We sell gripper spares online, mostly to small food packers, and we need our own 20 mm bellows suction cup for pick-and-place robots. It comes with its screw, ready to fit an M6 port. The job is lifting smooth, dry trays and film-topped packs straight up. At -0.6 bar it should hold 9.6 N before it lets go, so 0.24 kg with a safety factor of four. Packs vary by up to 4 mm in height and their tops can slope by 10 degrees, and the cup has to cope on its own. If a scrap tears off, the line's metal detector must catch it. The rubber has to be safe with food, and some customers won't have copper alloys where the air passes.

The holder's M6 port is at least 5 mm deep, is countersunk to 6.75 mm at most, and sits in a flat face 16 mm across. Cups sit at 25 mm centres, so nobody gets a spanner in from the side. The cup may hang no more than 23 mm below the holder and weigh 10 g at most, because these robots move fast. Keep the air way at least 2.5 mm wide all through. Grippers get wiped down, never hosed.

We expect to sell 20,000 a year, posted in small bags. Returns would come from things dropping off in the bag, or from a leak after the customer fits it with ordinary hand tools, so design against both. Whatever wears out should be replaceable by hand. Our maker is a rubber moulder with a small metal shop. Its presses are loaded by hand, and it has nobody to spare for gluing.

# The design

## What the lift asks of a 20 mm lip

The full lip circle at -0.6 bar gives 0.06 N/mm² × 314 mm² = 18.8 N. A soft lip never delivers all of that, because the load peels the skirt up from the inside. Holding 9.6 N needs 9.6 / 0.06 = 160 mm², a circle of 14.3 mm. The seal must therefore survive while it peels, and the outer band of the suction face has to stay smooth.

The other cases are:

- **Slope:** 10 degrees across 20 mm is a height difference of 3.5 mm.
- **Fitting:** a customer tightens the screw with a hand key. I set 1 N m.
- **Post:** every piece must be captive before it is mounted.

## Choices that the limits settle

| Question | Option | At the brief's limits | Result |
|---|---|---|---|
| Height take-up | Two folds | Another 5.6 mm between waists makes the reach 26 mm, against 23 | Out |
| | One fold | 20.4 mm reach | Chosen |
| Neck | Steel fitting, 15 mm across and 9 mm long | Once bored for air, 1.52 cm³ × 7.9 = 12 g, against 10 g for everything | Out |
| | Rubber neck round a slim screw | About 7.1 g for the set | Chosen |
| Seal at the holder | Loose ring | One more thing to lose in the bag | Out |
| | Lip moulded on the neck | Cannot be left out | Chosen |
| Tightening | Against the rubber only | 830 N on 47 mm² is about 18 N/mm², far too much for soft rubber | Out |
| | Against a metal stop | The rubber gets a fixed squeeze | Chosen |

An aluminium fitting would be light enough, but the cup would still need its own joint to it. A screw head inside the neck is both the joint and the clamp.

## A fold that closes without caving in

The cup is silicone of 30 Shore A. It is soft without plasticisers that could migrate into food. Iron powder, 14% by weight, makes a scrap detectable.

Two cones meet at a crest 16.7 mm across. The cone walls are 1.3 to 1.4 mm at their thinnest. The waists are about 1.5 and 1.6 mm, and the crest is 1.75 mm. These three thicker rings are the hinges, and they also resist the fold going oval under vacuum. I estimate 5 mm of closing by vacuum alone and 6 mm when pressed shut.

The skirt thins from 0.8 mm at its root to 0.5 mm at its edge, so the rim gives way first. Four studs, 0.6 mm high, stand on its back. They meet the fold before the two smooth faces do, and so keep them from sticking.

Broken ribs on the suction face keep film from being sucked flat, and the gaps between them spread the vacuum. They are only 0.2 mm high and lie on circles of 11.4 and 13 mm. That leaves a smooth band from about 13.6 mm out to the rim for sealing.

## Clamping soft rubber by a fixed amount

The screw's head is 11 mm across and sits in a pocket inside the neck. Above the pocket are 5.6 mm of rubber, then a 1.4 mm washer, then the holder. The barrel above the head is 6 mm long. Rubber and washer together measure 7 mm, so when the barrel reaches the holder's face the rubber is squeezed by 1 mm, or 18%. Tightening harder does not squeeze it further.

The neck's 7.5 mm bore is 0.3 mm under the barrel and seals round it.

At 1 N m the thread pulls about 1 / (0.2 × 0.006) = 830 N:

- **Stop face:** the ring from the 6.75 mm countersink to 7.4 mm is 7.2 mm², so it carries 115 N/mm².
- **Weakest section:** the 4.7 mm relief, less the socket, leaves 9.2 mm². That is 90 N/mm² in tension, or about 105 with half the torque added as twist. Soft stainless 303 yields from about 205, which 2 N m would reach, so the bar is cold-drawn and yields at 450 or more.
- **Thread:** 2.2 mm of full thread shears over π × 4.9 × 2.2 × 0.75 = 25 mm², at 33 N/mm².

## A seal that cannot be left out

A thin collar on the neck lines the washer's hole and ends level with its top. It is 8.7 mm across in an 8.6 mm hole, so it also centres the washer and grips it.

A collar that is merely level would only touch the holder. It therefore stands in a shallow dish, 12 mm across and 0.6 mm deep at the collar. As the head squeezes the neck, the dish flattens and lifts the collar's rim against the face.

The barrel must not drag that thin rubber onto the stop. Its last 1.8 mm is reduced to 7.4 mm, and the collar's bore flares to 8 mm at the top. This leaves 0.3 mm a side at the rim.

The seal needs the washer's thickness within 0.05 mm. Strip holds that; a bought standard washer does not.

## Key and air through one hole

With cups at 25 mm centres the key has to come from the lip side, through the cup. The same hexagon runs right through the screw as the air way. A 4 mm hexagon is 4.6 mm across its corners and would all but cut through the 4.7 mm relief. A 3 mm one leaves 0.6 mm of wall at the corners. The hole is drilled to 3.1 mm before broaching, so the air way clears the 2.5 mm asked.

## How 20,000 a year are made

| Piece | Material | Process | What it asks of the shape |
|---|---|---|---|
| Cup | Silicone, iron-filled | Compression moulded from a weighed blank in a four-plate mould | Parting at the crest; the two split plates open sideways and free the neck and waists |
| Hollow screw | Stainless steel 303, cold-drawn, yield at least 450 N/mm² | Turned from bar, drilled, threaded, broached, tumbled, passivated | Relief for the threading tool; a through hole for the broach |
| Washer | Steel DC01, nickel plated | Pierced and blanked in one stroke, barrel polished | Flat, with edges broken by 0.1 mm |

The core that forms the 13.2 mm chamber leaves through a 9.6 mm throat. The rubber stretches by 38% there, which soft silicone takes.

Nothing is bought in finished. There are no cables; valve, filter and pressure switch belong to the robot.

## Assembly, fitting and renewal

1. Wet the screw with water and push it in from the lip side, thread first. The throats stretch by 15% over the head, which settles behind a 45 degree ledge.
2. Push the washer over the collar. The tip now stands 2.3 mm above it, enough to find the port.
3. The customer puts a 3 mm key through the cup and turns until the barrel stops, then tightens to 1 N m.

To renew the cup, pull the screw out and use both metal pieces again. No step needs glue.

## Check against the brief

- **9.6 N at -0.6 bar, 0.24 kg at a factor of four:** to be tested. A wet or rough face may give only about 8 N, and sideways loads need a lower payload.
- **4 mm of height, 10 degrees of slope:** to be tested together. The lip tilts about its middle, so a high, sloping pack asks about 4 + 3.5 / 2 = 5.8 mm of its high side, against an estimated stroke of 6 mm pressed.
- **Reach of 23 mm:** met, 20.4 mm.
- **25 mm centres:** met. Even a skirt unrolled flat would stay under 24 mm across.
- **10 g:** met. Screw 3.6 g, washer 1.3 g and cup 2.2 g make 7.1 g; I rate the set at 7.5 g.
- **M6 port:** met. The screw enters 4.2 mm of the 5 mm, its relief spans the countersink, and the 15 mm washer fits the 16 mm face.
- **Air way of 2.5 mm:** met, 3.1 mm through the screw.
- **No copper alloy in the air path:** met; the air touches only silicone and stainless steel.
- **Food safety and metal detection:** to be tested on the filled compound and on small scraps.
- **Captive in the post:** not yet met, and to be tested. The washer is held by only 0.1 mm of grip, which moulding tolerance can use up. It needs more, sized along with the collar's seal.
- **No leak after fitting:** not yet met, and to be tested. With washer, neck and collar all at their worst limits, the rim only just touches the holder, which is no seal. The collar must be moulded higher than the washer's top; how much has to be worked out, so that the extra rubber still clears the barrel's stop. Height alone won't do: with the dish flat, the collar's section of 0.86 mm² already fills the 0.84 mm² (0.6 × 1.4) between the barrel's nose and the washer. The collar's height, its flare and the washer's hole have to be sized together.
- **Renewal by hand:** to be tested; the throats have to stretch by only 15%.

Two more points stay open. Nothing stops a customer from tightening well past 1 N m, so the torque is printed on the bag. Print won't hold back a hand key, and 2 N m would bring the relief of a soft screw to yield. The screw is therefore turned from cold-drawn 303 that yields at 450 N/mm² or more, good for 3.9 N m at the stop face (450 / 115). That bar is harder to broach, and trials with hand keys must show that screw and holder both stand the tightening. The washer will rust where its plating is scratched through, and wiping down wets it too, not just hosing. Rust has no place above food, so the washer must be made of stainless strip; the model still has plated steel.

I haven't yet put the higher collar into the model below. It holds up the release, because the cup could leak. So do the trials with hand keys, because until then the screw could still give way. The washer's grip and steel must be put right first as well.

design.py (build123d, millimetres) builds the pieces and their assembly, and ends with product, the parts list, where each made piece names the folder of its shop programs. Its other words: bodies: what moves as one, the first standing still; joins: how the copies of a body hold; joints: a tree, each at 0 in the pose drawn; holds_by: the pair that keeps a setting, or hand, or load; order: each copy with the way it comes from, and how far; show: about six seconds of the product at work; flexes: a piece that bends as the hinge; part_of: the larger machine; yearly: how many are made in a year; spec: the ratings, loads, sizes and flows of such a product; turn: leaves its place by turning; tools: tool points with their payload.

FILE: design.py
"""Single-bellows vacuum cup, 20 mm, of metal-detectable silicone, with its hollow M6 screw and washer."""
from math import ceil, cos, radians, sin, tan

from build123d import *


# The cup's compound: food-grade silicone with iron powder, by which a metal detector finds a torn-off scrap
SHORE_A = 30
IRON_PERCENT = 14  # by weight
COMPOUND_DENSITY = 1.3  # g/cm3

# Cup, outside. Heights are above the free lip, and slopes are from its plane.
CUP_H = 19
LIP_D = 20
LIP_EDGE = 0.25
SKIRT_SLOPE = 42
WAIST_R = 1.2
CREST_D = 16.7
CREST_Z = 6.8
CREST_R = 1
LOWER_SLOPE = 45  # the fold's two cones
UPPER_SLOPE = 40
SEAM_W = 0.25  # trimmed flash round the crest, where the mould parts
SEAM_H = 0.05
NECK_UNDER_SLOPE = 35
NECK_FOOT_D = 14.9
NECK_FOOT_Z = 11
NECK_FOOT_R = 1
NECK_TOP_D = 15.4
NECK_TOP_R = 1.3

# Studs on the skirt: the end stop of the fold, which they keep from sticking
STUD_COUNT = 4
STUD_FIRST = 45
STUD_CIRCLE_D = 15.3
STUD_L = 3.1
STUD_R = 1
STUD_H = 0.6

# Cup, inside. The wall is 1.3 in the fold's cones and thickens to as much as 1.8 in the waists and the crest,
# which are the rings that keep the fold from caving in under vacuum.
LIP_LAND = 0.5  # the sealing rim
FACE_SLOPE = 38  # of the suction face
THROAT_D = 9.6  # inside both waists; the screw's head is buttoned in behind the upper one
THROAT_R = 1.4
CHAMBER_D = 13.2  # inside the crest
CHAMBER_SLOPE = 20
CORNER_R = 0.5  # of the chamber and the head's pocket
SEAT_T = 5.6  # the rubber between the pocket's roof and the washer
GRIP = 0.3  # the neck's bore is so much under the barrel

# Collar on the neck: it lines the washer's hole, level with its top, and so centres and holds the washer.
# It is also the seal to the holder. It stands in a dish under the washer, which the screw's head flattens as it squeezes
# the neck: that lifts the collar
DISH_D = 12  # the washer lies on the neck outside it
DISH_H = 0.6  # at the collar's root
COLLAR_GRIP = 0.1  # over the washer's hole
COLLAR_MOUTH_D = 8  # flared, so that the barrel's nose passes freely and pinches no rubber
FLARE_L = 2.8  # down past the collar's root
COLLAR_LAND = 0.25  # its sealing rim
LEAD_SLOPE = 15  # of the lead-ins on collar and barrel, from the axis

# Broken rings on the suction face: they grip, and their gaps let the vacuum spread.
# They are low and far inside, so that the smooth band round them lies on the work through the whole stroke.
RIB_CIRCLES_D = (11.4, 13)
RIB_COUNT = 6
RIB_ARC = 45
RIB_R = 0.5
RIB_H = 0.2

# Hollow screw
SCREW_YIELD = 450  # N/mm2 at least, from cold-drawn bar: a hand key can go well past 1 N m
THREAD_D = 6  # ISO 261 M6 x 1, 6g, right-handed, into the holder
PITCH = 1
THREAD_ROOT_D = 4.8
THREAD_ROOT_W = 0.2
THREAD_ANGLE = 60
THREAD_START = 0.4  # from the tip to the middle of the first groove
RELIEF_D = 4.7
RELIEF_W = 1  # room for the threading tool before the barrel
RELIEF_SLOPE = 20
TIP_D = 4.6
KEY_AF = 3  # ISO 2936 hexagon key
KEY_PLAY = 0.05
HEX_AF = KEY_AF + KEY_PLAY  # the socket runs right through as the air passage
PILOT_D = 3.1  # drilled before broaching
SINK_D = 3.9
BARREL_D = 7.8
STOP_D = 7.4  # the barrel's end: it takes the tightening on the holder's face, round an M6 port countersunk to 6.75 at most
NOSE_L = 1.8  # the barrel keeps that diameter through the collar, and leaves it room to bulge
DRAW = 1.9  # tightening draws the screw up so far to that stop
SQUEEZE = 1  # the last of that draw, with the head on the pocket's roof: 18% of the seat
HEAD_D = 11
HEAD_H = 2
CHAMFER = 0.4  # of the head, where it lies on the pocket's ledge
HEAD_R = 0.4  # its root, and the edge that bears on the rubber
SCREW_TURN = 20

# Washer: its top is the seat against the holder. The collar's seal needs its thickness within 0.05,
# which strip holds and a standard washer does not.
WASHER_D = 15
WASHER_HOLE_D = 8.6
WASHER_T = 1.4
WASHER_EDGE = 0.1  # broken by barrel polishing

# The set
HEIGHT = 22.7
STROKE = 6  # pressed until the lip is flat and the fold lies shut on the studs; the vacuum alone folds it 5
SHOW_FOLD = 3.5
TILT = 15
VACUUM_BAR = -0.6
PULL_OFF_N = 9.6
PAYLOAD_KG = 0.24  # a quarter of the pull-off force
GRAMS = 7.5


def meet(a, slope_a, b, slope_b):
    """Where the lines through a and b cross; points are (radius, height), slopes in degrees."""
    m, n = tan(radians(slope_a)), tan(radians(slope_b))
    r = (b[1] - a[1] + m * a[0] - n * b[0]) / (m - n)
    return r, a[1] + m * (r - a[0])


def fold_corner(d, radius, lower_slope, upper_slope):
    """Where two cones meet that touch a ring of this outer diameter and edge radius, at the crest's height."""
    r, lower, upper = d / 2 - radius, radians(lower_slope), radians(upper_slope)
    return meet((r + radius * sin(lower), CREST_Z - radius * cos(lower)), lower_slope,
                (r + radius * sin(upper), CREST_Z + radius * cos(upper)), -upper_slope)


def at_radius(r, point, slope):
    """The point at radius r on the line through point."""
    return r, point[1] + (r - point[0]) * tan(radians(slope))


def lead_length(wide_d, narrow_d):
    """The length of a lead-in between two diameters."""
    return (wide_d - narrow_d) / 2 / tan(radians(LEAD_SLOPE))


# The neck along its axis
BORE_D = BARREL_D - GRIP
COLLAR_D = WASHER_HOLE_D + COLLAR_GRIP
SEAT_Z = CUP_H - SEAT_T
WASHER_TOP_Z = CUP_H + WASHER_T
MOUTH_Z = WASHER_TOP_Z - FLARE_L
SCREW_Z = SEAT_Z + SQUEEZE - DRAW  # the head's bearing face, unmounted

# The screw along its axis, from that face
SHANK_L = HEIGHT - SCREW_Z
BARREL_L = SEAT_T + WASHER_T - SQUEEZE
BARREL_LEAD = lead_length(BARREL_D, STOP_D)
THREAD_L = SHANK_L - BARREL_L - RELIEF_W

# Corners of the cup's section, before they are rounded
LIP = (LIP_D / 2, LIP_EDGE)
CREST = fold_corner(CREST_D, CREST_R, LOWER_SLOPE, UPPER_SLOPE)
NECK_FOOT = (NECK_FOOT_D / 2, NECK_FOOT_Z)
NECK_TOP = (NECK_TOP_D / 2, CUP_H)
LOWER_WAIST = meet(LIP, -SKIRT_SLOPE, CREST, LOWER_SLOPE)
UPPER_WAIST = meet(CREST, -UPPER_SLOPE, NECK_FOOT, NECK_UNDER_SLOPE)
LIP_INSIDE = (LIP_D / 2 - LIP_LAND, 0)
CHAMBER = fold_corner(CHAMBER_D, CORNER_R, CHAMBER_SLOPE, CHAMBER_SLOPE)
FACE_TOP = at_radius(THROAT_D / 2, LIP_INSIDE, -FACE_SLOPE)
CHAMBER_FLOOR = at_radius(THROAT_D / 2, CHAMBER, CHAMBER_SLOPE)
CHAMBER_ROOF = at_radius(THROAT_D / 2, CHAMBER, -CHAMBER_SLOPE)
POCKET_FLOOR = (HEAD_D / 2, SCREW_Z - HEAD_H + CHAMFER)
LEDGE = at_radius(THROAT_D / 2, POCKET_FLOOR, 45)
FOLD_CENTRE_Z = (LOWER_WAIST[1] + CREST_Z) / 2


def round_corners(sketch, corners):
    """Rounds each (corner, radius) of the section being drawn."""
    for corner, radius in corners:
        fillet(sketch.vertices().sort_by_distance(corner)[0], radius)


def cup_outside():
    """The cup before it is hollowed: skirt with studs, fold, neck and collar."""
    with BuildPart() as stud:
        with BuildSketch():
            SlotOverall(STUD_L, 2 * STUD_R, rotation=90)
            split(bisect_by=Plane.YZ, keep=Keep.BOTTOM)
        revolve(axis=Axis.Y)
    sunk = STUD_R - STUD_H
    stud_r = STUD_CIRCLE_D / 2 - sunk * sin(radians(SKIRT_SLOPE))
    stud_z = LIP_EDGE + (LIP_D - STUD_CIRCLE_D) / 2 * tan(radians(SKIRT_SLOPE)) - sunk * cos(radians(SKIRT_SLOPE))
    rim_d = COLLAR_MOUTH_D + 2 * COLLAR_LAND
    collar = [(COLLAR_D / 2, CUP_H), (COLLAR_D / 2, WASHER_TOP_Z - lead_length(COLLAR_D, rim_d)), (rim_d / 2, WASHER_TOP_Z)]

    with BuildPart() as outside:
        with BuildSketch(Plane.XZ) as section:
            Polygon((0, 0), (LIP_D / 2, 0), LIP, LOWER_WAIST, CREST, UPPER_WAIST, NECK_FOOT, NECK_TOP,
                    *collar, (0, WASHER_TOP_Z), align=None)
            round_corners(section, [(LOWER_WAIST, WAIST_R), (CREST, CREST_R), (UPPER_WAIST, WAIST_R),
                                    (NECK_FOOT, NECK_FOOT_R), (NECK_TOP, NECK_TOP_R)])
            with Locations((0, CREST_Z)):
                Rectangle(CREST_D / 2 + SEAM_H, SEAM_W, align=(Align.MIN, Align.CENTER))
        revolve(axis=Axis.Z)
        with Locations((0, 0, stud_z)), PolarLocations(stud_r, STUD_COUNT, STUD_FIRST):
            add(stud.part)
    return outside.part


def cup_room():
    """The hollows of the cup: ribbed suction face, bellows chamber, the stepped bore for the screw and the dish round the collar."""
    pocket = [LEDGE, POCKET_FLOOR, (HEAD_D / 2, SEAT_Z), (BORE_D / 2, SEAT_Z)]
    mouth = [(BORE_D / 2, MOUTH_Z), (COLLAR_MOUTH_D / 2, WASHER_TOP_Z)]
    into_wall = Vector(sin(radians(FACE_SLOPE)), cos(radians(FACE_SLOPE)))

    with BuildPart() as room:
        with BuildSketch(Plane.XZ) as section:
            Polygon((0, 0), LIP_INSIDE, FACE_TOP, CHAMBER_FLOOR, CHAMBER, CHAMBER_ROOF, *pocket, *mouth, (0, WASHER_TOP_Z), align=None)
            round_corners(section, [(corner, THROAT_R) for corner in (FACE_TOP, CHAMBER_FLOOR, CHAMBER_ROOF)])
            round_corners(section, [(corner, CORNER_R) for corner in (CHAMBER, *pocket)])
        revolve(axis=Axis.Z)
        for d in RIB_CIRCLES_D:
            on_face = Vector(at_radius(d / 2, LIP_INSIDE, -FACE_SLOPE))
            with BuildPart(mode=Mode.PRIVATE) as rib:
                with BuildSketch(Plane.XZ), Locations(on_face + into_wall * (RIB_R - RIB_H)):
                    Circle(RIB_R)
                revolve(axis=Axis.Z, revolution_arc=RIB_ARC)
            with PolarLocations(0, RIB_COUNT, (360 / RIB_COUNT - RIB_ARC) / 2):
                add(rib.part, mode=Mode.SUBTRACT)
        with BuildSketch(Plane.XZ):
            Polygon((COLLAR_D / 2, CUP_H - DISH_H), (DISH_D / 2, CUP_H), (COLLAR_D / 2, CUP_H), align=None)
        revolve(axis=Axis.Z)
    return room.part


def make_cup():
    outside, room = cup_outside(), cup_room()
    with BuildPart() as cup:
        add(outside)
        add(room, mode=Mode.SUBTRACT)
    return cup.part


def thread_groove():
    """One turn of the thread's groove, rising from z = 0."""
    root, over = THREAD_ROOT_D / 2, (THREAD_D + PITCH / 10) / 2
    half = THREAD_ROOT_W / 2 + (over - root) * tan(radians(THREAD_ANGLE / 2))
    with BuildPart() as groove:
        with BuildLine():
            Helix(PITCH, PITCH, root)
        with BuildSketch(Plane.XZ):
            Polygon((root, -THREAD_ROOT_W / 2), (over, -half), (over, half), (root, THREAD_ROOT_W / 2), align=None)
        sweep(is_frenet=True)
    return groove.part


def make_hollow_screw():
    """The origin is the middle of the face under the head; the thread points up."""
    groove = thread_groove()
    head_r, barrel_r, thread_r, relief_r = HEAD_D / 2, BARREL_D / 2, THREAD_D / 2, RELIEF_D / 2
    sink, tip = (SINK_D - PILOT_D) / 2, (THREAD_D - TIP_D) / 2
    run_out = (thread_r - relief_r) * tan(radians(RELIEF_SLOPE))
    with BuildPart() as screw:
        with BuildSketch(Plane.XZ) as section:
            Polygon((PILOT_D / 2, -HEAD_H + sink), (SINK_D / 2, -HEAD_H), (head_r, -HEAD_H), (head_r, 0),
                    (barrel_r, 0), (barrel_r, BARREL_L - NOSE_L - BARREL_LEAD), (STOP_D / 2, BARREL_L - NOSE_L),
                    (STOP_D / 2, BARREL_L), (relief_r, BARREL_L), (relief_r, BARREL_L + RELIEF_W),
                    (thread_r, BARREL_L + RELIEF_W + run_out), (thread_r, SHANK_L - tip), (TIP_D / 2, SHANK_L),
                    (SINK_D / 2, SHANK_L), (PILOT_D / 2, SHANK_L - sink), align=None)
            chamfer(section.vertices().sort_by_distance((head_r, -HEAD_H))[0], CHAMFER)
            round_corners(section, [((head_r, 0), HEAD_R), ((barrel_r, 0), HEAD_R)])
        revolve(axis=Axis.Z)
        for turn in range(ceil(THREAD_L / PITCH)):
            with Locations((0, 0, SHANK_L - THREAD_START - turn * PITCH)):
                add(groove, mode=Mode.SUBTRACT)
        with BuildSketch(Plane.XY.offset(-HEAD_H)):
            RegularPolygon(HEX_AF / 2, 6, major_radius=False)
        extrude(amount=HEAD_H + SHANK_L, mode=Mode.SUBTRACT)
    return screw.part


def make_washer():
    with BuildPart() as washer:
        with BuildSketch():
            Circle(WASHER_D / 2)
            Circle(WASHER_HOLE_D / 2, mode=Mode.SUBTRACT)
        extrude(amount=WASHER_T)
        chamfer(washer.edges().filter_by(GeomType.CIRCLE), WASHER_EDGE)
    return washer.part


if __name__ == "__main__":
    assembly = Compound(children=[
        Location((0, 0, 0)) * make_cup(),  # Cup-1
        Location((0, 0, SCREW_Z), (0, 0, SCREW_TURN)) * make_hollow_screw(),  # Hollow screw-1
        Location((0, 0, CUP_H)) * make_washer(),  # Washer-1
    ])

product = {
    "name": "Bellows vacuum cup, 20 mm, metal-detectable, with hollow M6 screw",
    "yearly": 20000,
    "part_of": "vacuum gripper of a pick-and-place robot",
    "pieces": {
        "Cup": {"folder": "cup", "material": "silicone", "finish": "#682f27 rubber"},
        "Hollow screw": {"folder": "hollow_screw", "material": "stainless steel 303, cold-drawn", "finish": "stainless steel",
                         "threads": [{"male": True, "d": THREAD_D, "pitch": PITCH, "from": [0, 0, SHANK_L], "to": [0, 0, SHANK_L - THREAD_L]}]},
        "Washer": {"folder": "washer", "material": "steel DC01", "finish": "polished nickel"},
    },
    # The lip lies on the work; the neck, with screw and washer, goes with the holder.
    # The set is unmounted, with the screw's head on the ledge of its pocket. Mounted, the screw is 4.2 deep in the holder
    # and tightened to 1 N m against its barrel, with neck and collar squeezed; that move is no joint here
    "bodies": {"lip": ["Cup-1"], "neck": ["Hollow screw-1", "Washer-1"]},
    "joins": [["Hollow screw-1", "Cup-1", "press"], ["Washer-1", "Cup-1", "press"]],
    # The bellows is hinge and return spring; the vacuum folds it until the rubber closes on itself, which is its stop.
    # Lip and fold give way together and tilt about any level axis
    "joints": [{"name": "bellows", "type": "turn-slide", "on": "lip", "moves": "neck", "at": [0, 0, FOLD_CENTRE_Z],
                "axis": [0, 0, -1], "about": [0, 1, 0], "range": {"slide": [0, STROKE], "turn": [-TILT, TILT]},
                "flexes": "Cup-1", "holds_by": "load"}],
    # No drives, cables or boards: the ejector, its valve and the pressure switch belong to the robot.
    "tools": [{"on": "Cup-1", "at": [0, 0, 0], "payload_kg": PAYLOAD_KG}],
    "order": [{"put": ["Cup-1"]},
              {"put": ["Hollow screw-1"], "from": [0, 0, -1], "travel": HEIGHT + 2},
              {"put": ["Washer-1"], "from": [0, 0, 1], "travel": HEIGHT - CUP_H + 2}],
    "show": [{"move": {"bellows.turn": TILT}, "seconds": 0.8},
             {"move": {"bellows.turn": -TILT}, "seconds": 1.2},
             {"move": {"bellows.turn": 0}, "seconds": 0.8},
             {"move": {"bellows.slide": SHOW_FOLD}, "seconds": 1},
             {"move": {"bellows.slide": SHOW_FOLD}, "seconds": 1.2},
             {"move": {"bellows.slide": 0}, "seconds": 1}],
    "spec": {"size": [LIP_D, LIP_D, HEIGHT], "grams": GRAMS, "mates": [["Hollow screw-1", "M6"]],
             "loads": [{"on": "Hollow screw-1", "newtons": PULL_OFF_N, "way": [0, 0, 1], "at": [0, 0, HEIGHT]}],
             "flows": [{"of": "air", "bar": VACUUM_BAR, "in": [0, 0, 1], "out": [0, 0, HEIGHT - 1], "bore": 2.5}]},
}
